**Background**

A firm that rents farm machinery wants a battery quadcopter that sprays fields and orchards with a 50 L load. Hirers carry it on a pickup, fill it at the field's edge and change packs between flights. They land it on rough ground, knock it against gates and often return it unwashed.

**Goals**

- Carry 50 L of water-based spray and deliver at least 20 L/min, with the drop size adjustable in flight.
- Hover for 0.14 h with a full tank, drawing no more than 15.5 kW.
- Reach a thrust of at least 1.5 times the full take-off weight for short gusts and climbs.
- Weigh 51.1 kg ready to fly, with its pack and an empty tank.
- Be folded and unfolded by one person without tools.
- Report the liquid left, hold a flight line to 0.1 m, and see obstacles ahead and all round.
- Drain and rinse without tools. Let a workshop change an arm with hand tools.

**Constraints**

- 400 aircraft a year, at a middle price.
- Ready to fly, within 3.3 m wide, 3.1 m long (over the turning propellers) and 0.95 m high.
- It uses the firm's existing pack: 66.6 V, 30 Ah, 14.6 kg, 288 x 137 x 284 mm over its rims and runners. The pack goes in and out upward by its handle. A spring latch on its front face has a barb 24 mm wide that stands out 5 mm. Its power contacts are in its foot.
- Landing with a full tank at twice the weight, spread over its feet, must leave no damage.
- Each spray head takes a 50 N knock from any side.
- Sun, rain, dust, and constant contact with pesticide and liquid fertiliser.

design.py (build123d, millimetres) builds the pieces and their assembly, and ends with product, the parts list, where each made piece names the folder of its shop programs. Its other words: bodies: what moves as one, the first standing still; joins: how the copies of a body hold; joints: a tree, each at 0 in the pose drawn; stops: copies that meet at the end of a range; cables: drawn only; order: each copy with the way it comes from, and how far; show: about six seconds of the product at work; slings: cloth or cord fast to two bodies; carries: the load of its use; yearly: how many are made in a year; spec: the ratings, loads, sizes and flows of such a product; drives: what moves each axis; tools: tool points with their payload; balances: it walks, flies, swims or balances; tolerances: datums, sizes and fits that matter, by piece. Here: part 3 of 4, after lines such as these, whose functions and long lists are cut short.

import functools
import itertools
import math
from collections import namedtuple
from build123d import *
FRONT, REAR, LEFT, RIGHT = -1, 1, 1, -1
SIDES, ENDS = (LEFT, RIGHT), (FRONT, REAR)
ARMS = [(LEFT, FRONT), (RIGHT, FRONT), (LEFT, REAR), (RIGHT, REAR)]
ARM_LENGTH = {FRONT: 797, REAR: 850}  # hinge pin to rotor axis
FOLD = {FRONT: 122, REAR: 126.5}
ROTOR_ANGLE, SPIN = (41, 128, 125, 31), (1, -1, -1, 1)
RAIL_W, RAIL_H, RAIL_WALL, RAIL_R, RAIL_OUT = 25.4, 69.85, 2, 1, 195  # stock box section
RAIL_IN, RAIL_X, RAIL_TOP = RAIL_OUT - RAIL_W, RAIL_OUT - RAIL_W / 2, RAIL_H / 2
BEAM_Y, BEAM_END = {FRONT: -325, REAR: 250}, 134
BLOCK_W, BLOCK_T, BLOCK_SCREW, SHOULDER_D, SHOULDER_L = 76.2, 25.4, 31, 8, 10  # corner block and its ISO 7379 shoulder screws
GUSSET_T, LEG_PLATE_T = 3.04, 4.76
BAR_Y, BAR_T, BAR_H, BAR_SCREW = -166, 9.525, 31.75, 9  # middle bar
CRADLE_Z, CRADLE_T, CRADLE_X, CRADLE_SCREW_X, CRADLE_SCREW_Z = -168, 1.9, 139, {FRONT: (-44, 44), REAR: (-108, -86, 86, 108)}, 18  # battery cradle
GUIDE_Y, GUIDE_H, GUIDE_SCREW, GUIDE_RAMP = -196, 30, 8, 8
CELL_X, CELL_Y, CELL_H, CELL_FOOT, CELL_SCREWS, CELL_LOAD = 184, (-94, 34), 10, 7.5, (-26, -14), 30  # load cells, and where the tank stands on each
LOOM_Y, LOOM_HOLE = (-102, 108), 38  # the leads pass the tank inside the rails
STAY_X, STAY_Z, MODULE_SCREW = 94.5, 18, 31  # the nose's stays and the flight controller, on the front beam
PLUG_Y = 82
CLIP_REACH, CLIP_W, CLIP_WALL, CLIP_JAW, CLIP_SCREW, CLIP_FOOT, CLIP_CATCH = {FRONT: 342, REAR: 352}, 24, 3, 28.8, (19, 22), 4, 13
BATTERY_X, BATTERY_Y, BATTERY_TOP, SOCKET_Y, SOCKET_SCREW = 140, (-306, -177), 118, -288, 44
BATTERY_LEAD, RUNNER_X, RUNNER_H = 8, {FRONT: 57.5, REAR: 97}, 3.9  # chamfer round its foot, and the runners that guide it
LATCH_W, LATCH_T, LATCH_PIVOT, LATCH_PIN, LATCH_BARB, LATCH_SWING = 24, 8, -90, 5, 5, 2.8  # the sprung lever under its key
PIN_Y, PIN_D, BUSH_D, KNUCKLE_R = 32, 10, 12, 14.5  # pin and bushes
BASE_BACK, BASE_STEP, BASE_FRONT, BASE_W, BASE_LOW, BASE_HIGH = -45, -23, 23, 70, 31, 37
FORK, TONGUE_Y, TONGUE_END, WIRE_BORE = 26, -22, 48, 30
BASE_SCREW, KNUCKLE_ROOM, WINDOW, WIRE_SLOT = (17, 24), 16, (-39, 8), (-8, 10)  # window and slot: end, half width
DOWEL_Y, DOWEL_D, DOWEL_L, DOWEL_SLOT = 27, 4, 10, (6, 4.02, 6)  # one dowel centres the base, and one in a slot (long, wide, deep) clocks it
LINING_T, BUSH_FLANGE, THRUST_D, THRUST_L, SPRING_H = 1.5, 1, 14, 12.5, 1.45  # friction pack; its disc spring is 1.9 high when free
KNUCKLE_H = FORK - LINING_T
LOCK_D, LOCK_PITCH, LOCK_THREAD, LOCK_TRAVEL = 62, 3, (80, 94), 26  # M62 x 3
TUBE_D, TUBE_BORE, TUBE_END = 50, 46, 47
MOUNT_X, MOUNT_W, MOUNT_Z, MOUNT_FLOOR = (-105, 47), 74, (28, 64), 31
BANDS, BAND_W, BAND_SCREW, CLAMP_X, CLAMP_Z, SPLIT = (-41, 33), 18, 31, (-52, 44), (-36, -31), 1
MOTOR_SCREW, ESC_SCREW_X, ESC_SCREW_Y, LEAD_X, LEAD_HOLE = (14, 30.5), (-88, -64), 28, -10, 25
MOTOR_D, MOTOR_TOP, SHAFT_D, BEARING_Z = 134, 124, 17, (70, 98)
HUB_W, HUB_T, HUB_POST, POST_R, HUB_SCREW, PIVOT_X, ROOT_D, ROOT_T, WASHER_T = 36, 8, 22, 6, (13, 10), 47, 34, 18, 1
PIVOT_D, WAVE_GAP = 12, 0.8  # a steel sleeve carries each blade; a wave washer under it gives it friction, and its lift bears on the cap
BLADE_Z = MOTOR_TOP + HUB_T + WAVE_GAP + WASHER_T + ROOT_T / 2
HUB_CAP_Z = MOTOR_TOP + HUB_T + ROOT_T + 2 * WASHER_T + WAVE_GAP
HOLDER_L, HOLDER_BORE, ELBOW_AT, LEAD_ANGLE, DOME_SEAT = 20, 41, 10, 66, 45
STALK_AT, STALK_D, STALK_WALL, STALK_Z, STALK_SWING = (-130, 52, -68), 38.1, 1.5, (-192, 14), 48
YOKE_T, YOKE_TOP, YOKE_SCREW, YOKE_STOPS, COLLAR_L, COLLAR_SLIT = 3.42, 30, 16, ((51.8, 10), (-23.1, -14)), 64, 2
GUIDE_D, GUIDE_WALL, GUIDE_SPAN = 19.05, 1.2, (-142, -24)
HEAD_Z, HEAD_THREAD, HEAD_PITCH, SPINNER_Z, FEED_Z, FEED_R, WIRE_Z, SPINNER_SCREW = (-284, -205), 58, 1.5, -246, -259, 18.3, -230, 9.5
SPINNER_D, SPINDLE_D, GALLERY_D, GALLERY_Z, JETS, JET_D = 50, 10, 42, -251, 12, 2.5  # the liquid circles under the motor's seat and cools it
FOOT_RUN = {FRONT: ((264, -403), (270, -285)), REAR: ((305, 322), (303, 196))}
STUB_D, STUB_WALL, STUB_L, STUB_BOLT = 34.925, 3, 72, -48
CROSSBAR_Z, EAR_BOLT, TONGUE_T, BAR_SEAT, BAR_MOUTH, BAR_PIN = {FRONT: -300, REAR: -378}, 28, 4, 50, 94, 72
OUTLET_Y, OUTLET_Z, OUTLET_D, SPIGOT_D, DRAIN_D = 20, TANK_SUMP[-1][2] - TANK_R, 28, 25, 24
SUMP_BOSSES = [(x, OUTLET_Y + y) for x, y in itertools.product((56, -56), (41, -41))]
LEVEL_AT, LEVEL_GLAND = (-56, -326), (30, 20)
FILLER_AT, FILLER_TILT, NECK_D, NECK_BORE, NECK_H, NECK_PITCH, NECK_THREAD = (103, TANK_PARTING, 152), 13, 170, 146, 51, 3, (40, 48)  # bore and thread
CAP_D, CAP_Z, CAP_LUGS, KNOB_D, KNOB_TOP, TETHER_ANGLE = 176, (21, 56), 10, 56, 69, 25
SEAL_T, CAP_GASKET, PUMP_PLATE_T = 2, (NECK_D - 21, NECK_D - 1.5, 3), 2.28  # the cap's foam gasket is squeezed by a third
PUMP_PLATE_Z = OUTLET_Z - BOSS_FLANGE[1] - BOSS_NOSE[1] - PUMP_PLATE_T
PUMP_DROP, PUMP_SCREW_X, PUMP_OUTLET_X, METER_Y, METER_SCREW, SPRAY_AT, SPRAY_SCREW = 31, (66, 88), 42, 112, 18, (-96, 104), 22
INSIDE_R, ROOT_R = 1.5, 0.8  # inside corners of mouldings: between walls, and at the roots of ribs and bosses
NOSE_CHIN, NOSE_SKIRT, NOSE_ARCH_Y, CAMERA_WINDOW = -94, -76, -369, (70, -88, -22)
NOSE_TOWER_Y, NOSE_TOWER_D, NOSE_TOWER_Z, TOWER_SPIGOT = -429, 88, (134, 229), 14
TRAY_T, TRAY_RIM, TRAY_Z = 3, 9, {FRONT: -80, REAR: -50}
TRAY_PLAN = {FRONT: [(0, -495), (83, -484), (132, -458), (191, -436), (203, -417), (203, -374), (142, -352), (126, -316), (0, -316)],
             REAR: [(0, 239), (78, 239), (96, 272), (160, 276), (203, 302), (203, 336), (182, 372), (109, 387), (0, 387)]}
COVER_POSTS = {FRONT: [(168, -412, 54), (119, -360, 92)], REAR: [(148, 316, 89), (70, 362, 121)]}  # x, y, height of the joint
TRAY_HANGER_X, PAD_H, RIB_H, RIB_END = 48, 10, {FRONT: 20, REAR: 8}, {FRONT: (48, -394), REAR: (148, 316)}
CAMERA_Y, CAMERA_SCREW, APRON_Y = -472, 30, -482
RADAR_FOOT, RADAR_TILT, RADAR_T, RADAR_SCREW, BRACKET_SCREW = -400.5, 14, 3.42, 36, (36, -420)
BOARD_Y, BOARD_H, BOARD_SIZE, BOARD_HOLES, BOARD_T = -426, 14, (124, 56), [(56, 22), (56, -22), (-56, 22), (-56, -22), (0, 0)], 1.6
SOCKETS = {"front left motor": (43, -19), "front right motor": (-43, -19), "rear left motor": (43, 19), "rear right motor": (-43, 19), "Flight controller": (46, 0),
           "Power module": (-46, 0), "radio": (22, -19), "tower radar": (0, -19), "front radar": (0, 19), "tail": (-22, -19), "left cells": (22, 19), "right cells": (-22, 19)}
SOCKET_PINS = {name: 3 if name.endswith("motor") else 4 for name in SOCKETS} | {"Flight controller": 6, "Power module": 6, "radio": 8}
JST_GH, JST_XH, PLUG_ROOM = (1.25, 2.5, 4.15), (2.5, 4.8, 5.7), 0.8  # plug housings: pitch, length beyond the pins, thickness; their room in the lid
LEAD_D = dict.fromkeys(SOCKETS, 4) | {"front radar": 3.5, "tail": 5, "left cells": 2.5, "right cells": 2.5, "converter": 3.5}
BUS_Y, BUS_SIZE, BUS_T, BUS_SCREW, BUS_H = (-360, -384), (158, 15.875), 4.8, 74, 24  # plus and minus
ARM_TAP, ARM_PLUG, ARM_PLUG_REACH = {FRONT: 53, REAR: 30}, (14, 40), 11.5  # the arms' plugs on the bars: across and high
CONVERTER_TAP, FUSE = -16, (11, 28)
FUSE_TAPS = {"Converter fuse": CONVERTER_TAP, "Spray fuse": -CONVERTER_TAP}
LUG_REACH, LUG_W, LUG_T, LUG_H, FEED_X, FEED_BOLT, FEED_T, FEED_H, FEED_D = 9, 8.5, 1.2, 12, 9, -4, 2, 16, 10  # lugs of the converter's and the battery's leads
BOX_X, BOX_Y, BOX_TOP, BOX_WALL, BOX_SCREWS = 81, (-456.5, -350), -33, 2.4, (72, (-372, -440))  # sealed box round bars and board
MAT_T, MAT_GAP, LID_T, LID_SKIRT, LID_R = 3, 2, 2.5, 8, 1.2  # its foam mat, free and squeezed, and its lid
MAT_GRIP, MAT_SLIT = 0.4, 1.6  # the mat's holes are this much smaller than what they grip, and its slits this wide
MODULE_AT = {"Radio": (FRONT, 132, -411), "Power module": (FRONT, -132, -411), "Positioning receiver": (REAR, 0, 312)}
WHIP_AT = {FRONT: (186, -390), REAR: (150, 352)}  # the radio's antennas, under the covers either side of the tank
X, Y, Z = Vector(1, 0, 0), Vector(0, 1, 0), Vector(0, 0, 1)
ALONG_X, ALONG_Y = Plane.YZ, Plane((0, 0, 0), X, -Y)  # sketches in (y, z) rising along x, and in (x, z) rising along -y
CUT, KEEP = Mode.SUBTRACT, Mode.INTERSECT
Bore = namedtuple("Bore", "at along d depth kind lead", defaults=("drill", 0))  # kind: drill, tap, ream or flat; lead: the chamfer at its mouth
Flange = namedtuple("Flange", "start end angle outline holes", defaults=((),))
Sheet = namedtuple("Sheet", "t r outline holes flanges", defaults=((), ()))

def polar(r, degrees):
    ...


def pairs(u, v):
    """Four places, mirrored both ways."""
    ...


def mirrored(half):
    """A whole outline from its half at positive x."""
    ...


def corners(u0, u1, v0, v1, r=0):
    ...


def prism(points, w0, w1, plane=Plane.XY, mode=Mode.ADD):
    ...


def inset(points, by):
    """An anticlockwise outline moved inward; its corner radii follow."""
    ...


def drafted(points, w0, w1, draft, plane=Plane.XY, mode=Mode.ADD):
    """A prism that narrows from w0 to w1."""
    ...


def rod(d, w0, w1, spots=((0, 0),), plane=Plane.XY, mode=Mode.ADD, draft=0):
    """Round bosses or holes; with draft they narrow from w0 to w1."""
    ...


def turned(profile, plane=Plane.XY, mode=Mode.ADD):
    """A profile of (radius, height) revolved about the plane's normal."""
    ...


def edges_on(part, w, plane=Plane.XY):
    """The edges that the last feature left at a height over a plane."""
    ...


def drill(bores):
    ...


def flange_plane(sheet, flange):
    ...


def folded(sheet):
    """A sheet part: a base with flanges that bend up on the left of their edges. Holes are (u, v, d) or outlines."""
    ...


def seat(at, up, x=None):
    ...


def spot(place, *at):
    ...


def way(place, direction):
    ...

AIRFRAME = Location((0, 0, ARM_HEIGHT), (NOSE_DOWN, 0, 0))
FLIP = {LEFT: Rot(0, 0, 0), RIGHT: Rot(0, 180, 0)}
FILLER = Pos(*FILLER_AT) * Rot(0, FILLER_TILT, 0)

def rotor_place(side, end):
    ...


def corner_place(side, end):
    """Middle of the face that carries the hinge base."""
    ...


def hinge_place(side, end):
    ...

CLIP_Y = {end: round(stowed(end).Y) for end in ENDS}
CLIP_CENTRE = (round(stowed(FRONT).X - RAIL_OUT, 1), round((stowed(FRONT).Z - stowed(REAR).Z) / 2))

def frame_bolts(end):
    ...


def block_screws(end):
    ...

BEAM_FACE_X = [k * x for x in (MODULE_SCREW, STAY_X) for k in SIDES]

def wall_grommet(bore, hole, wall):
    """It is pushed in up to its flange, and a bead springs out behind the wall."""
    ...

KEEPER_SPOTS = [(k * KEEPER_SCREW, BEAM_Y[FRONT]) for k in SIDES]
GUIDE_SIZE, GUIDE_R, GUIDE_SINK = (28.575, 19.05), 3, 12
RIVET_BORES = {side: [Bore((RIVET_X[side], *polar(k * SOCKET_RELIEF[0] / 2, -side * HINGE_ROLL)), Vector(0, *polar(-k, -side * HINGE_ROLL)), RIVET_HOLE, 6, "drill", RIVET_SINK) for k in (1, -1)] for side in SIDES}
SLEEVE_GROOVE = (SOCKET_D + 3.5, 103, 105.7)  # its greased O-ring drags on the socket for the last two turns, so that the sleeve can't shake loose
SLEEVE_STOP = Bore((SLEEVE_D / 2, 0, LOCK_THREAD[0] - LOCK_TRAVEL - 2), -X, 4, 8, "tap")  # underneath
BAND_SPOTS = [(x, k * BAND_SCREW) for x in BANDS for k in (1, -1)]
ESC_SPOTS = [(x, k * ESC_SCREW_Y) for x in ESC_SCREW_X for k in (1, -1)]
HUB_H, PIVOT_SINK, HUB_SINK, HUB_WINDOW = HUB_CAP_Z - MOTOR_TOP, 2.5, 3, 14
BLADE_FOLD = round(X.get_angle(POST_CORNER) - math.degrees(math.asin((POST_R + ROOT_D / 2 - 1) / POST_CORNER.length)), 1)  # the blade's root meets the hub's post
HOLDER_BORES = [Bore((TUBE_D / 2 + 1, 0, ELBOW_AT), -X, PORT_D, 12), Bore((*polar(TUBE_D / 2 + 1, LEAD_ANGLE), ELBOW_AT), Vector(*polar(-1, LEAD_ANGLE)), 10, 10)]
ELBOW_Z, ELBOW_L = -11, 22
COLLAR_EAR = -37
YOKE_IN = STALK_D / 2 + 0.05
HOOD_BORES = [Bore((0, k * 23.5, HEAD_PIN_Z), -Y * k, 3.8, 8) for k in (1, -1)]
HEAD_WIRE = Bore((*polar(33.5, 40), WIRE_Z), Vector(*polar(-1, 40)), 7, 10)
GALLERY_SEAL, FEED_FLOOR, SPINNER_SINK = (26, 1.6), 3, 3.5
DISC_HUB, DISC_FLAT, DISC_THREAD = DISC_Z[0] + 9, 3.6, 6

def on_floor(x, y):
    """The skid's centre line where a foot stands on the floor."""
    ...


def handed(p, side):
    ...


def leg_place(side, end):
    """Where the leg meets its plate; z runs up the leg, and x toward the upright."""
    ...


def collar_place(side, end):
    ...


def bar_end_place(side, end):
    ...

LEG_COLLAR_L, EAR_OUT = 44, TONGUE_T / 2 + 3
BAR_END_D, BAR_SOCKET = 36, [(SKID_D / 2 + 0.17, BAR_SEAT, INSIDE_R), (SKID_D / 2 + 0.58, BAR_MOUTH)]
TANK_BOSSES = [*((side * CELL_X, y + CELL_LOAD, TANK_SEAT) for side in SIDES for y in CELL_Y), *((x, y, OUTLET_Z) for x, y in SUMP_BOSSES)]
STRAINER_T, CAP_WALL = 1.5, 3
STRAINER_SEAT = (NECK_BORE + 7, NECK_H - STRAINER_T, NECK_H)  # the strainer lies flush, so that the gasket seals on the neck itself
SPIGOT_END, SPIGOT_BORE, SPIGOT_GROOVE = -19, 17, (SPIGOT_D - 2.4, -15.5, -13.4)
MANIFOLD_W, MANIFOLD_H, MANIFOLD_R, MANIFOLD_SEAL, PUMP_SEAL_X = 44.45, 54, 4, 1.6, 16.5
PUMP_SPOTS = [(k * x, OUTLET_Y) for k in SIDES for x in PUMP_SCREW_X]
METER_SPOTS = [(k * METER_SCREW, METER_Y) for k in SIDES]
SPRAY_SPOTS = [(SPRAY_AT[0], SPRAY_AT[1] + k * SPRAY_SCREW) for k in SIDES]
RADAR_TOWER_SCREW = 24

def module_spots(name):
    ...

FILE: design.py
BOARD_SPOTS = [(x, BOARD_Y + y) for x, y in BOARD_HOLES]
BUS_SPOTS = [(k * BUS_SCREW, y) for y in BUS_Y for k in SIDES]
BRACKET_SPOTS = [(k * BRACKET_SCREW[0], BRACKET_SCREW[1] + dy) for k in SIDES for dy in (-9, 9)]
CAMERA_SPOTS = [(k * CAMERA_SCREW, CAMERA_Y) for k in SIDES]
GAUGE_LEAD, RADAR_LEAD = ((x, BOX_Y[1] + 9) for x in (0, 13))
FEED_SPOTS = [(k * FEED_X, y) for k, y in zip(SIDES, BUS_Y)]
NOSE_FLOOR, BEAM_FACE = TRAY_Z[FRONT] + TRAY_T, BEAM_Y[FRONT] - RAIL_W / 2
STAY_REACH = STAY_Z - NOSE_FLOOR
STAY_SPOTS = [(k * STAY_X, BEAM_FACE - STAY_REACH) for k in SIDES]
BOX_PLAN = corners(-BOX_X, BOX_X, *BOX_Y, 3)
LID_SPOTS = [(k * BOX_SCREWS[0], y) for k in SIDES for y in BOX_SCREWS[1]]

def tray_bores(end):
    floor = TRAY_Z[end] + TRAY_T
    posts = [Bore((k * x, y, z), -Z, 4.6, TRAY_T) for x, y, z in COVER_POSTS[end] for k in SIDES]
    hangers = [Bore((k * TRAY_HANGER_X, BEAM_Y[end], -RAIL_TOP), -Z, 5.5, TRAY_T) for k in SIDES]
    plain = {4.5: [WHIP_AT[end]]} if end == REAR else {4.5: [WHIP_AT[end], *CAMERA_SPOTS, *BRACKET_SPOTS, *STAY_SPOTS], 8: [GAUGE_LEAD, RADAR_LEAD], FEED_D + 3: FEED_SPOTS}
    return posts + hangers + [Bore((*at, floor), -Z, d, TRAY_T) for d, spots in plain.items() for at in spots]


def tray(end, holes):
    low, floor = TRAY_Z[end], TRAY_Z[end] + TRAY_T
    plan = [(*p, 5) for p in mirrored(TRAY_PLAN[end]) if p[0]]
    pads = {PAD_H: [at for name, (where, _, _) in MODULE_AT.items() if where == end for at in module_spots(name)]}
    if end == FRONT:
        pads |= {BOARD_H: BOARD_SPOTS, BUS_H: BUS_SPOTS, BOX_TOP + MAT_GAP - floor: LID_SPOTS}
    with BuildPart() as part:
        drafted(plan, low + TRAY_RIM, low, 3)
        drafted(inset(plan, TRAY_T), low + TRAY_RIM, floor, 3, mode=CUT)
        if end == FRONT:
            drafted(inset(BOX_PLAN, -BOX_WALL), BOX_TOP, floor, -0.6)
            drafted(BOX_PLAN, BOX_TOP, floor, 0.6, mode=CUT)
            drafted(corners(-CAMERA_WINDOW[0] - 8, CAMERA_WINDOW[0] + 8, APRON_Y - 1, APRON_Y + 1, 0.8), low, NOSE_CHIN, 1)  # closes the window under the camera
            fillet(edges_on(part, low), ROOT_R)
            rod(4.4, low, NOSE_CHIN, [(0, APRON_Y)], draft=1)  # leads the melt in
        for k in SIDES:  # ribs carry the floor from its hangers
            a, b = Vector(k * TRAY_HANGER_X, BEAM_Y[end]), Vector(k * RIB_END[end][0], RIB_END[end][1])
            drafted(corners(0, (b - a).length, -1.2, 1.2), floor - 1, floor + RIB_H[end], 1, Plane(a, b - a, Z))
        for x, y, z in [*COVER_POSTS[end], (TRAY_HANGER_X, BEAM_Y[end], -RAIL_TOP)]:  # hollow posts: the screws go in from below
            rod(17.5, z, floor - 1, [(x, y), (-x, y)], draft=-0.8)
            rod(12.5, z - TRAY_T, low, [(x, y), (-x, y)], mode=CUT, draft=-0.8)
            fillet(edges_on(part, z - TRAY_T), ROOT_R)
        fillet(part.edges().filter_by_position(Axis.Z, floor - 0.01, floor + 0.01), INSIDE_R)
        for high, spots in pads.items():
            rod(6, floor + high, floor, spots, draft=-0.6)
            fillet(edges_on(part, floor), ROOT_R)
            rod(2.3, floor + high, floor + max(high - BOARD_H, 0), spots, mode=CUT, draft=0.6)
            if high > BOARD_H:  # the tall ones are cored from below
                rod(3.4, low, floor + high - BOARD_H - 2, spots, mode=CUT, draft=0.6)
        if holes:
            drill(tray_bores(end))
    return part.part


def make_nose_tray(holes=True):
    return tray(FRONT, holes)


def make_tail_tray(holes=True):
    return tray(REAR, holes)


def plug_size(name):
    """A board plug's housing, along x and y; those at the board's ends lie crosswise."""
    pitch, beyond, thick = JST_XH if name == "Power module" else JST_GH
    long = pitch * (SOCKET_PINS[name] - 1) + beyond
    return (long, thick) if SOCKETS[name][1] else (thick, long)


def lid_window(x, y, u, v):
    return corners(x - u / 2 - PLUG_ROOM, x + u / 2 + PLUG_ROOM, y - v / 2 - PLUG_ROOM, y + v / 2 + PLUG_ROOM, LID_R)


def mat_slit(x, y, u, v, d):
    """A hole that grips a lead, in a slit that opens round its plug; the slit lies within the lid's window."""
    r, half, w = (d - MAT_GRIP) / 2, max(u, v) / 2 + PLUG_ROOM, MAT_SLIT / 2
    side = [(half, w), (r, w), *((k * r, r, r - w - 0.05) for k in SIDES), (-r, w), (-half, w)]
    return [(x + k * a, y + k * b, *radius) if u >= v else (x - k * b, y + k * a, *radius) for k in SIDES for a, b, *radius in side]


ARM_PLUG_SPOTS = {y: [(k * x, y) for x in ARM_TAP.values() for k in SIDES] for y in BUS_Y}
LUG_AT = (CONVERTER_TAP + LUG_REACH, BUS_Y[1])
# What passes through the lid: the arms' plugs and the fuses; the board's leads and the converter's minus lead, each with its plug or lug.
BOX_WAYS = [*((*at, ARM_PLUG[0]) for spots in ARM_PLUG_SPOTS.values() for at in spots), *((x, BUS_Y[0], FUSE[0]) for x in FUSE_TAPS.values())]
BOX_LEADS = [*((x, BOARD_Y + y, *plug_size(name), LEAD_D[name]) for name, (x, y) in SOCKETS.items()), (*LUG_AT, LUG_W, LUG_W, LEAD_D["converter"])]
BOX_SEAL = Sheet(MAT_T, 0, inset(BOX_PLAN, -BOX_WALL), [*((x, y, d - MAT_GRIP) for x, y, d in BOX_WAYS), *(mat_slit(*lead) for lead in BOX_LEADS), *((*at, 5.6) for at in LID_SPOTS)])


def make_box_seal():
    """A foam mat: it seals on the box's rim, and grips each lead and plug."""
    return folded(BOX_SEAL)


def make_box_lid(holes=True):
    with BuildPart() as part:
        drafted(inset(BOX_PLAN, -BOX_WALL - 2.4), -LID_SKIRT, LID_T, 1)
        fillet(edges_on(part, LID_T), LID_R + LID_T)
        drafted(inset(BOX_PLAN, -BOX_WALL - 0.4), -LID_SKIRT, 0, 1, mode=CUT)
        fillet(edges_on(part, 0), LID_R)
        if holes:
            drill([*(Bore((x, y, 0), Z, d + 0.4, LID_T) for x, y, d in BOX_WAYS), *(Bore((*at, 0), Z, 3.2, LID_T) for at in LID_SPOTS)])
            for x, y, u, v, _ in BOX_LEADS:  # once its lead is in, each window is filled with peelable sealant
                prism(lid_window(x, y, u, v), 0, LID_T, mode=CUT)
    return part.part


def make_feed_grommet():
    return wall_grommet(FEED_D, FEED_D + 3, TRAY_T)


STAY_T, STAY_TAB, STAY_HOLE = 2.28, (26, 14), 7.5


def tray_stay():
    """A strut on edge from the face of the front beam to the nose's floor; end for end, it suits the other side"""
    (w, h), bend = STAY_TAB, 2 * STAY_T
    near, far = STAY_REACH - w / 2, STAY_REACH + w / 2
    tab = (90, [(0, 0), (w, 0), (w, h, 4), (0, h, 4)], [(w / 2, STAY_HOLE, 4.5)])
    return Sheet(STAY_T, STAY_T, [(near, bend), (far, bend), (far, bend + 8, 6), (bend + 8, far, 6), (bend, far), (bend, near), (bend + 8, near, 6), (near, bend + 8, 6)], (),
                 [Flange((far, bend), (near, bend), *tab), Flange((bend, near), (bend, far), *tab)])


def make_tray_stay():
    return folded(tray_stay())


BRACKET_W = 108
RADAR_BRACKET = Sheet(RADAR_T, 3.5, [(-BRACKET_W / 2, RADAR_FOOT), (-BRACKET_W / 2, RADAR_FOOT - 42, 8), (BRACKET_W / 2, RADAR_FOOT - 42, 8), (BRACKET_W / 2, RADAR_FOOT)],
                      [(x, y, 4.5) for x, y in BRACKET_SPOTS],
                      [Flange((-BRACKET_W / 2, RADAR_FOOT), (BRACKET_W / 2, RADAR_FOOT), 90 + RADAR_TILT,
                              [(0, 0), (BRACKET_W, 0), (BRACKET_W, 184, 13), (BRACKET_W - 30, 184, 13), (BRACKET_W - 34, 168, 3), (34, 168, 3), (30, 184, 13), (0, 184, 13)],
                              [*((BRACKET_W / 2 + k * RADAR_SCREW, v, 4.5) for k in SIDES for v in (82, 152)), (14, 172, 5), (BRACKET_W - 14, 172, 5), (BRACKET_W / 2, 117, 16),
                               [(12, 14, 3), (46, 14, 3), (40, 52, 3), (26, 52, 3)], [(62, 14, 3), (96, 14, 3), (82, 52, 3), (68, 52, 3)]])])


def make_radar_bracket():
    return folded(RADAR_BRACKET)


RADAR_BORES = [Bore((x, y, 0), Z, 4, 8, "tap") for x, y in pairs(RADAR_SCREW, 35)]


def make_front_radar():
    with BuildPart() as part:
        prism(corners(-48, 48, -48, 48, 12), 0, 27)
        fillet(part.faces().sort_by(Axis.Z)[-1].edges(), 4)
        drill(RADAR_BORES)
    return part.part


TOWER_RADAR_BORES = [Bore((k * RADAR_TOWER_SCREW, 0, 0), Z, 4, 8, "tap") for k in SIDES]


def make_tower_radar():
    with BuildPart() as part:
        turned([(0, 0), (36, 0), (36, 18), (33, 20), (33, 68, 6), (0, 68)])
        drill(TOWER_RADAR_BORES)
    return part.part


def make_antenna():
    with BuildPart() as part:
        turned([(0, -8), (4.9, -8), (4.9, 0), (15, 0), (14, 42, 5), (0, 42)])
    return part.part


WHIP_BORES, WHIP_D = [Bore((0, 0, 0), Z, 4, 8, "tap")], 14


def make_radio_antenna():
    with BuildPart() as part:
        turned([(0, 0), (WHIP_D / 2, 0), (WHIP_D / 2, 22), (4.5, 28), (4, 112, 3), (0, 112)])
        drill(WHIP_BORES)
    return part.part


CAMERA_BORES = [Bore((k * CAMERA_SCREW, 0, 0), Z, 4, 8, "tap") for k in SIDES]
CAMERA_Z, CAMERA_LAMP_X = 27, 42


def make_camera():
    with BuildPart() as part:
        prism(corners(-40, 40, -7, 7, 3), 0, 10)
        prism(mirrored([(62, 7, 10), (62, 39, 10), (34, 41), (25, 50, 3)]), -8, 20, ALONG_Y)
        prism(corners(-69, 69, 7, 53, 14), -9, -6, ALONG_Y)  # mask that closes the window
        rod(24, 20, 34, [(0, CAMERA_Z)], ALONG_Y)
        rod(22, 17, 20, [(k * CAMERA_LAMP_X, CAMERA_Z - 4) for k in SIDES], ALONG_Y, CUT)
        rod(16, 32, 34, [(0, CAMERA_Z)], ALONG_Y, CUT)
        drill(CAMERA_BORES)
    return part.part


def lens(d):
    with BuildPart() as part:
        turned([(0, 0), (d / 2, 0), (d / 2, 2), (d / 4, 3.6), (0, 4)])
    return part.part


def make_lamp_lens():
    return lens(20)


def make_camera_lens():
    return lens(15)


# ---------------------------------------------------------------- electrics

LATCH_AT = (BATTERY_Y[0] + LATCH_T / 2, LATCH_PIVOT)


def make_battery():
    (front, rear), x, low, top, lead = BATTERY_Y, BATTERY_X, CRADLE_Z + CRADLE_T, BATTERY_TOP, BATTERY_LEAD
    plan = mirrored([(x - 18, front), (x, front + 18), (x, rear - 6), (x - 6, rear)])
    with BuildPart() as part:
        prism(plan, low + lead, 72)
        drafted(plan, low + lead, low, 40)
        for side, (end, y) in itertools.product(SIDES, zip(ENDS, BATTERY_Y)):
            prism([(y, low + lead), (y + end * RUNNER_H, low + 50), (y + end * RUNNER_H, 60), (y, 70)], side * RUNNER_X[end] - 3.5, side * RUNNER_X[end] + 3.5, ALONG_X)
        prism(corners(-x - 4, x + 4, front + 1, rear + 4, 6), 72, 82)
        prism(corners(-x + 1, x - 1, front + 3, rear + 1, 5), 82, 84)
        prism(corners(-x - 2, x + 2, front + 1, rear + 3, 8), 84, top)
        prism([(front, top - 14), (front + 26, top + 1), (front, top + 1)], -x - 5, x + 5, ALONG_X, CUT)
        prism(corners(-98, 98, front + 48, front + 78, 4), top - 26, top, mode=CUT)  # finger wells either side of the handle
        prism(corners(-30, 104, front + 96, front + 118, 3), top - 26, top, mode=CUT)
        prism(corners(-104, -38, front + 98, front + 110, 3), top - 2, top, mode=CUT)  # charge lights
        prism(corners(106, 132, front + 76, front + 90, 3), top - 4, top, mode=CUT)  # switch
        rod(20, top - 12, top, [(k * 126, front + y) for k in SIDES for y in (40, 112)], mode=CUT)
        rod(8, top - 12, top - 8, [(k * 126, front + y) for k in SIDES for y in (40, 112)])
        prism([(front, LATCH_PIVOT - 25), (front + LATCH_T, LATCH_PIVOT - 25), (front + LATCH_T, LATCH_PIVOT - 8), (front + 17, LATCH_PIVOT), (front + 17, 78), (front + 26, 82), (front + 26, top), (front, top)],
              -LATCH_W / 2 - 0.3, LATCH_W / 2 + 0.3, ALONG_X, CUT)  # room for the latch
        rod(LATCH_PIN + 0.2, -LATCH_W, LATCH_W, [LATCH_AT], ALONG_X, CUT)
        for k, y in itertools.product(SIDES, (front + 34, front + 62)):
            prism(corners(k * (x - 3), k * (x + 1), y, y + 20), low + 30, 62, mode=CUT)  # ribbed sides
        prism(corners(-53.5, 53.5, front, SOCKET_Y + 15), low, low + 36, mode=CUT)  # room for the socket
        for u0, u1, high in SOCKET_BLADES:
            prism([(SOCKET_Y + y, low + z) for y, z in mirrored([(2.5, 36), (1.5, 38), (1.5, high + 2)])], u0 - 1.5, u1 + 1.5, ALONG_X, CUT)
    return part.part


def make_battery_latch():
    """A spring inside the pack holds it out, with 12 N at the key. The barb's ramp pushes it back as the pack goes in."""
    front, barb = BATTERY_Y[0], RAIL_TOP - 0.3
    with BuildPart() as part:
        prism([(front, LATCH_PIVOT), (front + 2, LATCH_PIVOT - 24), (front + LATCH_T, LATCH_PIVOT - 24), (front + LATCH_T, 84), (front + 16, 88), (front + 16, BATTERY_TOP, 2), (front, BATTERY_TOP, 4),
               (front, barb), (front - LATCH_BARB, barb), (front - LATCH_BARB, barb - 4), (front, barb - 22)], -LATCH_W / 2, LATCH_W / 2, ALONG_X)
        rod(LATCH_PIN, 1 - LATCH_W, LATCH_W - 1, [LATCH_AT], ALONG_X)
    return part.part


PLUG_BORES = [Bore((k * SOCKET_SCREW, 0, 0), Z, 4, 8, "tap") for k in SIDES]
SOCKET_BLADES = [(-29, -9, 54), (-5, 5, 46), (9, 29, 54)]  # minus, the tongue with the signal contacts, plus


def make_battery_socket():
    with BuildPart() as part:
        prism(corners(-52, 52, -14, 14, 4), 0, 35.5)
        chamfer(part.faces().sort_by(Axis.Z)[-1].edges(), 3)
        for u0, u1, high in SOCKET_BLADES:
            prism(mirrored([(1.5, 35.5), (1.5, high - 3), (0.5, high)]), u0, u1, ALONG_X)
        drill(PLUG_BORES)
    return part.part


BUS_BORES = [*(Bore((k * BUS_SCREW, 0, BUS_T), -Z, 3.4, BUS_T) for k in SIDES), Bore((FEED_BOLT, 0, BUS_T), -Z, 6.4, BUS_T),
             *(Bore((k * x, 0, BUS_T), -Z, 4, BUS_T + 2, "tap") for k in SIDES for x in (CONVERTER_TAP, *(tap + ARM_PLUG_REACH for tap in ARM_TAP.values())))]


def make_bus_bar():
    with BuildPart() as part:
        prism(corners(-BUS_SIZE[0] / 2, BUS_SIZE[0] / 2, -BUS_SIZE[1] / 2, BUS_SIZE[1] / 2), 0, BUS_T)
        drill(BUS_BORES)
    return part.part


def lug(barrel, high, reach, palm, t, hole):
    """An upright crimp lug: its barrel stands on the origin, and its eye lies along x."""
    with BuildPart() as part:
        prism(corners(-barrel / 2, reach + palm / 2, -palm / 2, palm / 2, palm / 2 - 1), 0, t)
        rod(barrel, 0, high)
        rod(barrel - 2, t + 1, high, mode=CUT)
        rod(hole, 0, t, [(reach, 0)], mode=CUT)
    return part.part


def make_branch_lug():
    return lug(7, LUG_H, LUG_REACH, LUG_W, LUG_T, 4.3)


def make_battery_lug():
    return lug(11.5, FEED_H, FEED_X - FEED_BOLT, 14, FEED_T, 6.4)


def arm_plug(key):
    """A socket with its tab for the bar, and its plug in it; the keyway of plus lies at another angle than that of minus."""
    r, high = ARM_PLUG[0] / 2, ARM_PLUG[1]
    with BuildPart() as part:
        prism(corners(0, ARM_PLUG_REACH + 4.2, -6, 6, 2), 0, LUG_T)
        turned([(0, 0), (r, 0), (r, 24), (r - 1, 24), (r - 1, 25), (r, 25), (r, high - 6), (r - 2.5, high), (0, high)])
        rod(3, 22, high, [polar(r, key)], mode=CUT)
        rod(4.3, 0, LUG_T, [(ARM_PLUG_REACH, 0)], mode=CUT)
    return part.part


def make_plus_plug():
    return arm_plug(90)


def make_minus_plug():
    return arm_plug(210)


def stud_fuse():
    with BuildPart() as part:
        rod(FUSE[0], 0, FUSE[1])
        prism([polar(FUSE[0] / 2 + 1, 30 + 60 * k) for k in range(6)], 0, 5)
        rod(4, -BUS_T + 0.3, 0)
    return part.part


def make_converter_fuse():
    return stud_fuse()


def make_spray_fuse():
    return stud_fuse()


def make_carrier_board():
    with BuildPart() as part:
        prism(corners(-BOARD_SIZE[0] / 2, BOARD_SIZE[0] / 2, -BOARD_SIZE[1] / 2, BOARD_SIZE[1] / 2), 0, BOARD_T)
        rod(3.2, 0, BOARD_T, BOARD_HOLES, mode=CUT)
    return part.part


MODULE_EAR = 2.5


def module(high, fins=0, hole=3.2):
    with BuildPart() as part:
        prism(corners(-8, 8, -MODULE_SCREW - 6, MODULE_SCREW + 6, 4), 0, MODULE_EAR)
        prism(corners(-23, 23, -25, 25, 4), 0, high)
        for k in range(fins):
            prism(corners(-17 + 8 * k, -13 + 8 * k, -26, 26), high - 6, high, mode=CUT)
        rod(hole, 0, MODULE_EAR, [(0, k * MODULE_SCREW) for k in SIDES], mode=CUT)
    return part.part


def make_flight_controller():
    return module(22, hole=4.3)


def make_power_module():
    return module(30, 5)


def make_positioning_receiver():
    return module(18)


def make_radio():
    return module(24, 5)


def make_tank_plug():
    """The connector at which the tank's harness comes off the frame; it hangs under the left rail."""
    with BuildPart() as part:
        prism(corners(-10, 10, -11, 11, 3), -18, 0)
        turned([(0, -52), (7, -52), (11, -46), (11, -34), (9, -32), (9, -18), (0, -18)])
        rod(4, 0, 8)
    return part.part


# ---------------------------------------------------------------- standard parts

HEADS = {"ISO4762": {3: (5.5, 3), 4: (7, 4), 5: (8.5, 5), 6: (10, 6)}, "ISO7380": {4: (7.6, 2.2), 5: (9.5, 2.75), 6: (10.5, 3.3), 8: (14, 4.4)},
         "TAPPING": {2.9: (5.5, 2.4), 3.5: (6.6, 2.9), 4.2: (8, 3.5)}}
NUTS = {4: (7, 3.2, 5), 5: (8, 4.7, 6.2), 6: (10, 5.2, 7)}  # ISO 10511: across flats, hexagon, overall


@functools.cache
def standard(name):
    kind, size = name.split()
    numbers = [float(v) for v in size.lstrip("M").split("x")]
    d = numbers[0]
    with BuildPart() as part:
        if kind in HEADS:
            (across, high), length = HEADS[kind][d], numbers[1]
            r, tip = across / 2, (0.1 * d, 0.8 * d) if kind == "TAPPING" else (0.38 * d, 0.12 * d)
            crown = [(r, 0.9 * high), (0.9 * r, high)] if kind == "ISO4762" else [(r, 0.15 * high), (0.9 * r, 0.4 * high), (0.45 * r, high)] if kind == "ISO7380" else [(r, 0.58 * high), (0.65 * r, high)]
            turned([(0, -length), (tip[0], -length), (d / 2, tip[1] - length), (d / 2, 0), (r, 0), *crown, (0, high)])
            prism([polar((0.46 if kind == "ISO4762" else 0.33) * d, 60 * k) for k in range(6)], 0.45 * high, high, mode=CUT)
        elif kind == "ISO10511":
            flats, hexagon, high = NUTS[d]
            prism([polar(flats / math.sqrt(3), 60 * k) for k in range(6)], 0, hexagon)
            rod(0.94 * flats, hexagon, high, draft=20)
            rod(d, 0, high, mode=CUT)
        elif kind == "ORING":
            Torus((d + numbers[1]) / 2, numbers[1] / 2)
        elif kind == "ISO2338":
            rod(d, 0, numbers[1])
            chamfer(part.edges().filter_by(GeomType.CIRCLE), 0.1 * d)
        elif kind == "ISO4026":
            turned([(0, -numbers[1]), (0.38 * d, -numbers[1]), (d / 2, 0.12 * d - numbers[1]), (d / 2, 0), (0, 0)])
            prism([polar(0.29 * d, 60 * k) for k in range(6)], -0.6 * d, 0, mode=CUT)
        else:
            rod(d, 0, -numbers[1], draft=14)
    return part.part


# ---------------------------------------------------------------- where each copy goes, in the order of assembly

COPIES, JOINS, JOINTS, DRIVES, STOPS, CABLES = {}, [], [], [], [], []
ARM_NAME = {(side, end): f"{'front' if end == FRONT else 'rear'} {'left' if side == LEFT else 'right'}" for side, end in ARMS}
UPSIDE_DOWN = Rot(180, 0, 0)


def point(place, *at):
    return [round(v, 4) for v in spot(AIRFRAME * place, *at)]


def heading(place, direction):
    return [round(v, 6) for v in way(AIRFRAME * place, direction)]


def last(name, back=0):
    return f"{name}-{len(COPIES[name]) - back}"


def note(name, place, body="frame"):
    COPIES.setdefault(name, []).append((AIRFRAME * place, body))
    return last(name)


def move(items, place=Pos(), come=Z, travel=60):
    return [{"put": items, "from": heading(place, come), "travel": travel}]


def put(name, places, body="frame", come=Z, travel=60):
    """Sets copies in their places, each from the side 'come' of its own coordinates, and gives the steps."""
    steps = []
    for place in places if isinstance(places, list) else [places]:
        step = move([note(name, place, body)], place, come, travel)[0]
        if steps and math.dist(steps[-1]["from"], step["from"]) < 1e-4:
            steps[-1]["put"] += step["put"]
        else:
            steps.append(step)
    return steps


def group(name, steps, place=Pos(), come=Z, travel=60):
    return [{"group": name, "steps": steps}, *move([f"@{name}"], place, come, travel)]


def heads(place, spots, z, up=Z):
    return [place * seat((x, y, z), up) for x, y in spots]


def join(a, b, kind):
    JOINS.append([last(a), last(b), kind])


def joint(name, kind, on, moves, place, axis=Z, **more):
    JOINTS.append({"name": name, "type": kind, "on": on, "moves": moves, "at": point(place, 0, 0, 0), "axis": heading(place, axis), **more})


def set_nuts(d, host, places):
    steps = put(f"M{d} rivet nut", places, travel=20)
    JOINS.extend([last(f"M{d} rivet nut", back), host, "crimp"] for back in range(len(places)))
    return steps


def press_sleeves(host, spots):
    steps = put("Frame sleeve", heads(Pos(), spots, RAIL_TOP), travel=80)
    JOINS.extend([last("Frame sleeve", back), host, "press"] for back in range(len(spots)))
    return steps


def rail(side):
    place = Pos(side * RAIL_X, 0, 0) * FLIP[side]
    steps = put("Side rail", place) + press_sleeves(last("Side rail"), [(side * x, y) for end in ENDS for x, y in frame_bolts(end)[:2]])
    for y in LOOM_Y:
        steps += put("Rail grommet", seat((side * RAIL_IN, y, 0), X * -side), travel=15)
        join("Rail grommet", "Side rail", "press")
    small = [*(seat((side * CELL_X, y + dy, RAIL_TOP), Z) for y in CELL_Y for dy in CELL_SCREWS), *(seat((side * RAIL_IN, GUIDE_Y, k * GUIDE_SCREW), X * -side) for k in (1, -1))]
    steps += set_nuts(4, last("Side rail"), small + ([seat((RAIL_X, PLUG_Y, -RAIL_TOP), -Z)] if side == LEFT else []))
    return steps + set_nuts(5, last("Side rail"), [seat((side * RAIL_OUT, y + dy, dz), X * side) for y in CLIP_Y.values() for dy, dz in pairs(*CLIP_SCREW)])


def beam(end):
    steps, y = put("Cross beam", Pos(0, BEAM_Y[end], 0)), BEAM_Y[end]
    steps += press_sleeves(last("Cross beam"), [(side * x, y) for side in SIDES for x, _ in frame_bolts(end)[2:]])
    places = [seat((k * TRAY_HANGER_X, y, -RAIL_TOP), -Z) for k in SIDES]
    if end == FRONT:
        places += [seat((x, y + RAIL_W / 2, CRADLE_SCREW_Z), Y) for x in CRADLE_SCREW_X[FRONT]] + heads(Pos(), KEEPER_SPOTS, RAIL_TOP)
        steps += set_nuts(4, last("Cross beam"), [seat((x, BEAM_FACE, STAY_Z), -Y) for x in BEAM_FACE_X])
    return group("front beam" if end == FRONT else "rear beam", steps + set_nuts(5, last("Cross beam"), places), come=-Y if end == FRONT else -Z)


def plate_place(side, z, t):
    """Flat plates are drawn for the left corner, and turned over for the right."""
    return Pos(0, 0, z + t * (side == RIGHT)) * FLIP[side]


def landing_gear(side):
    name, hand = ("Left skid", "left") if side == LEFT else ("Right skid", "right")
    steps = put(name, Pos())
    for end in ENDS:
        a, b = (handed(on_floor(*p), side) for p in FOOT_RUN[end])
        steps += [{"put": [note("Foot", seat(a + (b - a) * 0.56, b - a))], "along": last(name)}]  # the rubber sleeve is pushed round the bends
        join("Foot", name, "glue")
        steps += put("Leg collar", collar_place(side, end), travel=420)
        join("Leg collar", name, "clamp")
        leg, which = leg_place(side, end), "Front" if end == FRONT else "Rear"
        weldment = put(f"{which} leg plate", plate_place(side, -RAIL_TOP - LEG_PLATE_T, LEG_PLATE_T)) + put(f"{which} leg socket", leg, come=-Z)
        join(f"{which} leg socket", f"{which} leg plate", "weld")  # TIG fillet all round
        steps += group(f"{ARM_NAME[side, end]} leg socket", weldment, leg, Z, 90)
        steps += put("Leg bolt", leg * seat((0, STUB_D / 2, STUB_BOLT), Y)) + put("M5 lock nut", leg * seat((0, -STUB_D / 2, STUB_BOLT), -Y), travel=20)
    return group(f"{hand} gear", steps, come=-Z)


def frame():
    steps = rail(LEFT) + rail(RIGHT)
    cradle_place, wall = Pos(0, 0, CRADLE_Z), BAR_Y - BAR_T / 2 - CRADLE_T
    carrier = put("Middle bar", Pos(0, BAR_Y, 0)) + put("Battery cradle", cradle_place, come=-Y)
    carrier += put("Cradle screw", [seat((x, wall, -BAR_SCREW), -Y) for x in CRADLE_SCREW_X[REAR]], travel=30)
    carrier += put("Battery socket", Pos(0, SOCKET_Y, CRADLE_Z + CRADLE_T), travel=220)
    carrier += put("Unit screw", heads(cradle_place, [(k * SOCKET_SCREW, SOCKET_Y) for k in SIDES], 0, -Z))
    for side in SIDES:
        guide = Pos(side * RAIL_IN, GUIDE_Y, 0) * Rot(0, 0, 0 if side == LEFT else 180)
        steps += put("Battery guide", guide, come=-X) + put("Guide screw", [guide * seat((GUIDE_SINK - GUIDE_SIZE[0], 0, k * GUIDE_SCREW), -X) for k in (1, -1)])
    steps += group("battery carrier", carrier, come=-Z, travel=120)
    for name in ("Crush sleeve", "Bar screw"):
        steps += put(name, [seat((side * RAIL_OUT, BAR_Y, k * BAR_SCREW), X * side) for side in SIDES for k in (1, -1)])
    steps += beam(FRONT)
    steps += put("Cradle screw", [seat((x, BEAM_Y[FRONT] + RAIL_W / 2 + CRADLE_T, CRADLE_SCREW_Z), Y) for x in CRADLE_SCREW_X[FRONT]], travel=30)
    for side, end in ARMS:
        corner, hinge = corner_place(side, end), hinge_place(side, end)
        steps += put("Front gusset" if end == FRONT else "Rear gusset", plate_place(side, RAIL_TOP, GUSSET_T), come=Z * side)
        block = put("Corner block", corner * Pos(-BLOCK_T / 2, 0, 0) * Rot(0, 0, 0 if side == LEFT else 180))
        for k in (1, -1):
            block += put("Hinge dowel", hinge * seat((BASE_BACK - DOWEL_L / 2, k * DOWEL_Y, 0), X), travel=15)
            join("Hinge dowel", "Corner block", "press")
        block += put("Hinge base", hinge, come=X) + put("Hinge screw", [hinge * seat((BASE_BACK - BLOCK_T, y, z), -X) for y, z in pairs(*BASE_SCREW)])
        steps += group(f"{ARM_NAME[side, end]} corner", block, corner, X, 80)
        steps += put("Gusset screw", heads(Pos(), [(side * x, y) for x, y in block_screws(end)], RAIL_TOP + GUSSET_T))
    bolts, screws = ([(side * x, y) for side, end in ARMS for x, y in spots(end)] for spots in (frame_bolts, block_screws))
    steps += put("Frame bolt", heads(Pos(), bolts, RAIL_TOP + GUSSET_T), travel=100) + beam(REAR)  # from here on the frame lies on its back
    for side in SIDES:
        steps += landing_gear(side)
    low = -RAIL_TOP - LEG_PLATE_T
    steps += put("M6 lock nut", heads(Pos(), bolts, low, -Z), travel=20)
    steps += put("Gusset screw", heads(Pos(), screws, low, -Z), travel=30)
    for end in ENDS:
        ends = [bar_end_place(side, end) for side in SIDES]
        across = way(ends[0], Z)
        bar = put("Front crossbar" if end == FRONT else "Rear crossbar", seat((ends[0].position + ends[1].position) / 2, across, X))
        for place in ends:
            bar += put("Bar end", place, come=-X) + put("Cross screw", place * Pos(BAR_PIN, 0, BAR_END_D / 2))
        steps += group(f"crossbar {end}", bar, come=X.cross(across) * -math.copysign(1, X.cross(across).Z), travel=50)
        steps += put("Collar bolt", [place * Pos(0, 0, EAR_OUT) for place in ends], travel=30) + put("M5 lock nut", [place * seat((0, 0, -EAR_OUT), -Z) for place in ends], travel=20)
    for side, end in ARMS:
        clip = Pos(side * RAIL_OUT, CLIP_Y[end], 0) * Rot(0, 0, 0 if side == LEFT else 180) * Rot(0 if end == FRONT else 180, 0, 0)
        steps += put("Arm clip", clip, come=X) + put("Clip screw", [clip * seat((CLIP_FOOT, y, z), X) for y, z in pairs(*CLIP_SCREW)], travel=15)
        for x, z in ((CLIP_CATCH, CLIP_JAW), (CLIP_CATCH, -CLIP_JAW), (-CLIP_JAW, 0)):  # the tube squeezes past two rubber catches, 1.6 each, onto a buffer
            pad = "Clip catch" if z else "Buffer"
            steps += put(pad, clip * seat((CLIP_CENTRE[0] + x, 0, CLIP_CENTRE[1] + z), Z * z if z else -X), come=-Z, travel=15)
            join(pad, "Arm clip", "press" if z else "glue")
        tube = f"{'Front' if end == FRONT else 'Rear'} arm tube-{1 if side == LEFT else 2}"
        STOPS.append({"joint": f"{ARM_NAME[side, end]} fold", "at": FOLD[end], "between": [tube, last("Buffer")]})
    for side, y in itertools.product(SIDES, CELL_Y):
        cell = Pos(side * CELL_X, y, RAIL_TOP)
        steps += put("Load cell", cell) + put("Cell screw", heads(cell, [(0, dy) for dy in CELL_SCREWS], CELL_FOOT))
    return steps + put("Tank plug", Pos(RAIL_X, PLUG_Y, -RAIL_TOP), come=-Z)


def stalk_place(side):
    return rotor_place(side, REAR) * Pos(STALK_AT[0], -side * STALK_AT[1], STALK_AT[2])

def arm(side, end):
    name, hinge, at = ARM_NAME[side, end], hinge_place(side, end), rotor_place(side, end)
    body, rotor, number, tube = f"{name} arm", f"{name} rotor", ARMS.index((side, end)), "Front arm tube" if end == FRONT else "Rear arm tube"
    steps = put("Arm socket", hinge, body)
    for k in (1, -1):
        steps += put("Hinge bush", hinge * seat((0, PIN_Y, k * KNUCKLE_H), Z * k), body, travel=30)
        join("Hinge bush", "Arm socket", "press")
    steps += put("Friction washer", hinge * Pos(0, PIN_Y, FORK), body, travel=15)
    join("Friction washer", "Arm socket", "glue")
    steps += put(tube, at, body, X, 80)
    join(tube, "Arm socket", "glue")  # epoxy, over a lap of 56
    for bore in RIVET_BORES[side]:
        steps += put("Tube rivet", hinge * seat(bore.at, -bore.along), body, travel=20)
        join("Tube rivet", "Arm socket", "crimp")
    sleeve, lock = f"{name} sleeve", at * Pos(-ARM_LENGTH[end], 0, 0) * Rot(0, 90, 0)
    steps += group(sleeve, put("Lock sleeve", lock, sleeve) + put("Lock ring", lock * Pos(0, 0, sum(SLEEVE_GROOVE[1:]) / 2), sleeve, travel=30), lock, Z, 900)
    steps += put("Stop screw", lock * seat(SLEEVE_STOP.at, -SLEEVE_STOP.along), sleeve, travel=20)
    if end == REAR:
        collar = at * Pos(STALK_AT[0], 0, 0) * Rot(0, 0, 180 if side == LEFT else 0)
        steps += put("Atomizer collar", collar, body, X * -side, 240) + put("Pinch screw", heads(collar, [(k * YOKE_SCREW, COLLAR_EAR) for k in (1, -1)], 7), body)
        join("Atomizer collar", tube, "clamp")
    unit = put("Motor mount", at, body) + put("Lead grommet", at * Pos(LEAD_X, 0, 0), body, -Z)
    join("Lead grommet", "Motor mount", "press")
    unit += put("Speed controller", at, body) + put("Unit screw", heads(at, ESC_SPOTS, MOUNT_Z[0], -Z), body)
    motor = [note("Motor stator", at, body), note("Motor bell", at * Rot(0, 0, rotor_turn(side, end)), rotor), *(note("Motor bearing", at * Pos(0, 0, z), body) for z in BEARING_Z),
             note("Motor circlip", at * Pos(0, 0, BEARING_Z[0]), rotor)]
    unit += move(motor, at) + put("Motor screw", heads(at, pairs(*MOTOR_SCREW), MOUNT_Z[0], -Z), body)
    steps += group(f"{name} motor unit", unit, at)
    steps += put("Mount clamp", at, body, -Z) + put("Clamp screw", heads(at, BAND_SPOTS, CLAMP_Z[0], -Z), body) + put("Locating screw", heads(at, [(BANDS[0], 0)], CLAMP_Z[0], -Z), body)
    join("Mount clamp", tube, "clamp")
    join("Motor mount", tube, "clamp")
    tip = at * Pos(TUBE_END, 0, 0) * Rot(0, 90, 0)
    lamp = put("Lamp holder", tip, body)
    hose_hole, wire_hole = (tip * seat(bore.at, -bore.along, Z) for bore in HOLDER_BORES)
    if end == REAR:
        elbow = at * seat((TUBE_END + ELBOW_AT, 0, ELBOW_Z), -Z, -X)
        lamp += [{"put": [note("Hose elbow", elbow, body)], "path": [heading(at, Z * 18), heading(at, X * -50)]}]
        join("Hose elbow", "Lamp holder", "glue")
    else:
        lamp += put("Blanking plug", hose_hole, body, travel=15)
        join("Blanking plug", "Lamp holder", "press")
    lamp += put("Twin grommet", wire_hole, body, travel=15)
    join("Twin grommet", "Lamp holder", "press")
    lamp += put("Arm lamp", tip * Pos(0, 0, HOLDER_L + 5), body) + put("Lamp dome", tip * Pos(0, 0, HOLDER_L), body)
    join("Arm lamp", "Lamp holder", "glue")  # bedded in silicone
    join("Lamp dome", "Lamp holder", "glue")
    steps += group(f"{name} lamp", lamp, at, X)
    join("Lamp holder", tube, "glue")
    steps = group(body, steps, hinge, X, 80)
    faces = [hinge * seat((0, PIN_Y, z), Z * math.copysign(1, z), X) for z in (BASE_HIGH, -KNUCKLE_H - BUSH_FLANGE - THRUST_L)]
    upper, lower = faces[::-1] if side == end else faces
    steps += put("Thrust sleeve", faces[1], travel=20) + put("Hinge pin", upper, travel=100)
    steps += put("Disc spring", lower, travel=20) + put("Pin nut", lower * Pos(0, 0, SPRING_H), travel=20)
    joint(f"{name} lock", "screw", body, sleeve, hinge * Pos(BASE_FRONT, 0, 0), X, pitch=LOCK_PITCH, range=[0, UNLOCK])
    STOPS.append({"joint": f"{name} lock", "at": 0, "between": [last("Lock sleeve"), f"Hinge base-{number + 1}"]})
    STOPS.append({"joint": f"{name} lock", "at": UNLOCK, "between": [last("Stop screw"), last("Arm socket")]})
    first = ready(side, end)
    if end == REAR:  # the front arms fold first
        first |= {**ready(side, FRONT), f"{ARM_NAME[side, FRONT]} fold": FOLD[FRONT]}
    joint(f"{name} fold", "hinge", "frame", body, hinge * Pos(0, PIN_Y, 0), range=[0, FOLD[end]], after=first, holds_by=[last("Friction washer"), f"Hinge base-{number + 1}"])
    STOPS.append({"joint": f"{name} fold", "at": 0, "between": [last("Arm socket"), f"Hinge base-{number + 1}"]})
    joint(rotor, "hinge", body, rotor, at * Pos(0, 0, MOTOR_TOP))
    DRIVES.append({"joint": rotor, "by": motor[:2], "rated": 17, "peak": 27, "speed": 2300 * 6, "brake": False})
    return steps


UNLOCK = LOCK_TRAVEL / LOCK_PITCH * 360


def rotor_turn(side, end):
    """The blades' angle from the arm."""
    along = way(rotor_place(side, end), X)
    return (ROTOR_ANGLE[ARMS.index((side, end))] - math.degrees(math.atan2(along.Y, along.X))) % 180


def ready(side, end, turns=0):
    """What is set before an arm folds: its lock undone, its blades along the arm, its atomizer swung up."""
    name = ARM_NAME[side, end]
    parked = 360 * turns * SPIN[ARMS.index((side, end))] + round((side * 8 if end == FRONT else side * 2 + 180 * (side == RIGHT)) - rotor_turn(side, end), 1)
    return {f"{name} lock": UNLOCK, f"{name} rotor": parked, **({f"{name} stalk": STALK_SWING} if end == REAR else {})}


def propeller(side, end):
    name, at = ARM_NAME[side, end], rotor_place(side, end) * Rot(0, 0, rotor_turn(side, end))
    rotor, which = f"{name} rotor", "CCW blade" if SPIN[ARMS.index((side, end))] > 0 else "CW blade"
    steps, roots = put("Hub", at * Pos(0, 0, MOTOR_TOP), rotor), [at * Rot(0, 0, turn) * Pos(PIVOT_X, 0, BLADE_Z) for turn in (0, 180)]
    for k, root in enumerate(roots, 1):
        steps += put("Pivot sleeve", root * Pos(0, 0, HUB_CAP_Z - BLADE_Z), rotor) + put("Wave washer", root * Pos(0, 0, -ROOT_T / 2 - WASHER_T - WAVE_GAP), rotor)
        steps += put("Blade washer", root * Pos(0, 0, -ROOT_T / 2 - WASHER_T), rotor) + put(which, root, f"{name} blade {k}") + put("Blade washer", root * Pos(0, 0, ROOT_T / 2), rotor)
        joint(f"{name} blade {k}", "hinge", rotor, f"{name} blade {k}", root, range=[-BLADE_FOLD, BLADE_FOLD], holds_by=[last("Blade washer"), last(which)])
        STOPS.extend({"joint": f"{name} blade {k}", "at": j * BLADE_FOLD, "between": [last(which), last("Hub")]} for j in (1, -1))
    steps += put("Hub cap", at * Pos(0, 0, HUB_CAP_Z), rotor) + put("Pivot bolt", heads(at, [(k * PIVOT_X, 0) for k in (1, -1)], HUB_CAP_Z + HUB_T - PIVOT_SINK), rotor)
    return group(f"{name} propeller", steps, at) + put("Hub screw", heads(at, pairs(*HUB_SCREW), HUB_CAP_Z + HUB_T - HUB_SINK), rotor)


def atomizer(side):
    name, at = ARM_NAME[side, REAR], stalk_place(side)
    body, stalk, disc, cheek = f"{name} arm", f"{name} stalk", f"{name} disc", YOKE_IN + YOKE_T
    steps = put("Stalk yoke", at * Pos(0, 0, YOKE_TOP) * UPSIDE_DOWN, body)
    steps += put("Yoke screw", heads(at, [(k * YOKE_SCREW, 0) for k in (1, -1)], YOKE_TOP - YOKE_T, -Z), body)
    head = put("Atomizer body", at, stalk) + move([note("Atomizer motor", at, stalk), note("Atomizer shaft", at, disc)], at, Z, 120)
    feed = put("Feed ring", at, stalk) + put("Gallery ring", at * Pos(0, 0, GALLERY_Z - GALLERY_SEAL[1] / 2), stalk)
    head += group(f"{name} feed", feed, at, -Z) + put("Spinner screw", heads(at, [(0, k * SPINNER_SCREW) for k in (1, -1)], HEAD_Z[0] + SPINNER_SINK, -Z), stalk)
    head += put("Grommet", at * seat(HEAD_WIRE.at, -HEAD_WIRE.along), stalk, travel=15)
    join("Grommet", "Atomizer body", "press")
    head += put("Spray valve", at, stalk, X)  # its thread is sealed with PTFE tape
    head += put("Atomizer hood", at, stalk) + put("Atomizer disc", at, disc, -Z) + put("Disc nut", at * seat((0, 0, DISC_HUB), -Z), disc)  # the disc is balanced on its shaft, to G 6.3
    tubes = put("Stalk", at, stalk) + put("Hose guide", at * Pos((STALK_D + GUIDE_D) / 2, 0, 0), stalk, X)
    join("Hose guide", "Stalk", "weld")  # TIG stitches along both sides
    tubes += put("Stalk plug", at, stalk) + group(f"{name} head", head, at, -Z) + put("Cross screw", [at * seat(bore.at, -bore.along) for bore in HOOD_BORES], stalk)
    steps += group(stalk, tubes, at, -Z, 80)
    for x, z in YOKE_STOPS:
        steps += move([note("Stop sleeve", at * seat((x, YOKE_IN, z), Y), body)], at, X * math.copysign(1, x), 25)
    for (x, z), bolt, nut in (((0, 0), "Stalk bolt", "M6 lock nut"), *((stop, "Stop bolt", "M5 lock nut") for stop in YOKE_STOPS)):
        steps += put(bolt, at * seat((x, -side * cheek, z), Y * -side), body, travel=70) + put(nut, at * seat((x, side * cheek, z), Y * side), body, travel=15)
    joint(stalk, "hinge", body, stalk, at, -Y, range=[0, STALK_SWING], holds_by=[last("Stalk yoke"), last("Stalk")])
    STOPS.extend([{"joint": stalk, "at": 0, "between": [last("Stalk"), last("Stop sleeve")]}, {"joint": stalk, "at": STALK_SWING, "between": [last("Hose guide"), last("Stop sleeve", 1)]}])
    joint(disc, "hinge", stalk, disc, at * Pos(0, 0, SPINNER_Z))
    DRIVES.append({"joint": disc, "by": [last("Atomizer motor"), last("Atomizer shaft")], "rated": 0.34, "peak": 0.68, "speed": 14000 * 6, "brake": False})
    return steps


PUMP_AXIS, METER_AT, LEVEL_PLACE = Pos(0, OUTLET_Y, PUMP_PLATE_Z - PUMP_DROP), Pos(0, METER_Y, PUMP_PLATE_Z), seat((155.2, *LEVEL_AT), X, Z)


def tank():
    plate = Pos(0, 0, PUMP_PLATE_Z)
    pumps = put("Manifold", Pos(0, OUTLET_Y, PUMP_PLATE_Z))
    for name, turn in (("Left pump", 0), ("Right pump", 180)):
        place = PUMP_AXIS * Rot(0, 0, turn)
        pumps += group(name, put(name, place) + put("Pump ring", place * seat((PUMP_SEAL_X, 0, 0), -X), travel=20), place, X)
    drain = Pos(0, OUTLET_Y, PUMP_PLATE_Z - MANIFOLD_H)
    pumps += put("Manifold ring", drain * Pos(0, 0, MANIFOLD_SEAL / 2), come=-Z) + put("Outlet strainer", drain, come=-Z)
    pumps += put("Pump plate", plate) + put("Flow meter", METER_AT, come=-Z) + put("Spray controller", Pos(*SPRAY_AT, PUMP_PLATE_Z), come=-Z)
    pumps += put("Unit screw", heads(plate, PUMP_SPOTS + METER_SPOTS + SPRAY_SPOTS, PUMP_PLATE_T))
    outlet = Pos(0, OUTLET_Y, OUTLET_Z)
    steps = put("Tank", FILLER) + put("Filler neck", FILLER) + put("Tank outlet", outlet, come=-Z) + put("Tank boss", [Pos(*at) for at in TANK_BOSSES], come=-Z, travel=20)
    JOINS.extend([copy, "Tank-1", "weld"] for copy in ("Filler neck-1", "Tank outlet-1", *(last("Tank boss", back) for back in range(len(TANK_BOSSES)))))  # spin welds
    steps += put("Outlet ring", outlet * Pos(0, 0, sum(SPIGOT_GROOVE[1:]) / 2), come=-Z, travel=20) + group("pumps", pumps, come=-Z) + put("Plate screw", heads(plate, SUMP_BOSSES, 0, -Z))
    ring = FILLER * Rot(0, 0, TETHER_ANGLE)
    steps += put("Tether ring", ring) + put("Filler strainer", FILLER * Pos(0, 0, STRAINER_SEAT[1]), travel=90)
    join("Tether ring", "Filler neck", "press")
    lid = put("Filler cap", FILLER, "cap") + put("Cap gasket", FILLER * Pos(0, 0, (NECK_H + CAP_Z[1] - CAP_WALL - CAP_GASKET[2]) / 2), "cap", -Z)
    join("Cap gasket", "Filler cap", "snap")  # it springs in behind the thread's crests
    steps += group("cap", lid, FILLER) + put("Tether", ring) + put("Vent valve", FILLER * Pos(0, 0, KNOB_TOP), "cap")
    join("Tether", "Tether ring", "glue")
    join("Vent valve", "Filler cap", "press")
    joint("cap", "screw", "frame", "cap", FILLER, pitch=NECK_PITCH, range=[0, 1080], comes_out=True)
    steps = group("tank", steps, travel=520) + put("Tank screw", heads(Pos(), [at[:2] for at in TANK_BOSSES[:4]], RAIL_TOP + 1.5, -Z), travel=90)
    steps += put("Switch seal", LEVEL_PLACE, travel=30) + put("Level switch", LEVEL_PLACE, travel=90)
    join("Switch seal", "Tank", "press")
    join("Level switch", "Switch seal", "press")
    return steps


def module_place(name):
    end, x, y = MODULE_AT[name]
    return Pos(x, y, TRAY_Z[end] + TRAY_T + PAD_H)


BOARD_Z, BUS_Z = NOSE_FLOOR + BOARD_H, NOSE_FLOOR + BUS_H
CONTROLLER_PLACE = seat((0, BEAM_FACE, STAY_Z), -Y, Z)
BRACKET_PLACE = Pos(0, 0, TRAY_Z[FRONT]) * FLIP[RIGHT]
RADAR_PLACE = BRACKET_PLACE * Location(flange_plane(RADAR_BRACKET, RADAR_BRACKET.flanges[0])[1]) * Pos(BRACKET_W / 2, 117, RADAR_T)
TOWER_PLACE = Pos(0, NOSE_TOWER_Y, NOSE_TOWER_Z[0] + TOWER_SPIGOT)


def bus(pole, y, turn):
    bar, top = Pos(0, y, BUS_Z) * Rot(0, 0, turn), BUS_Z + BUS_T
    steps = put("Bus bar", bar) + put("Battery lug", bar * Pos(FEED_X, 0, 0) * Rot(0, 180, 0)) + put("Terminal bolt", bar * Pos(FEED_BOLT, 0, BUS_T))
    steps += put("M6 lock nut", bar * seat((FEED_BOLT, 0, -FEED_T), -Z, Y), travel=25)
    plugs, tap = [Pos(*at, top) * Rot(0, 0, 0 if at[0] > 0 else 180) for at in ARM_PLUG_SPOTS[y]], Pos(CONVERTER_TAP, y, top)
    if pole == "Plus":
        for name, x in FUSE_TAPS.items():
            steps += put(name, Pos(x, y, top))
    else:
        steps += put("Branch lug", tap * Pos(LUG_REACH, 0, 0) * Rot(0, 0, 180)) + put("Lug screw", tap * Pos(0, 0, LUG_T))
    return group(f"{pole} bar", steps + put(f"{pole} plug", plugs) + put("Lug screw", [place * Pos(ARM_PLUG_REACH, 0, LUG_T) for place in plugs]))
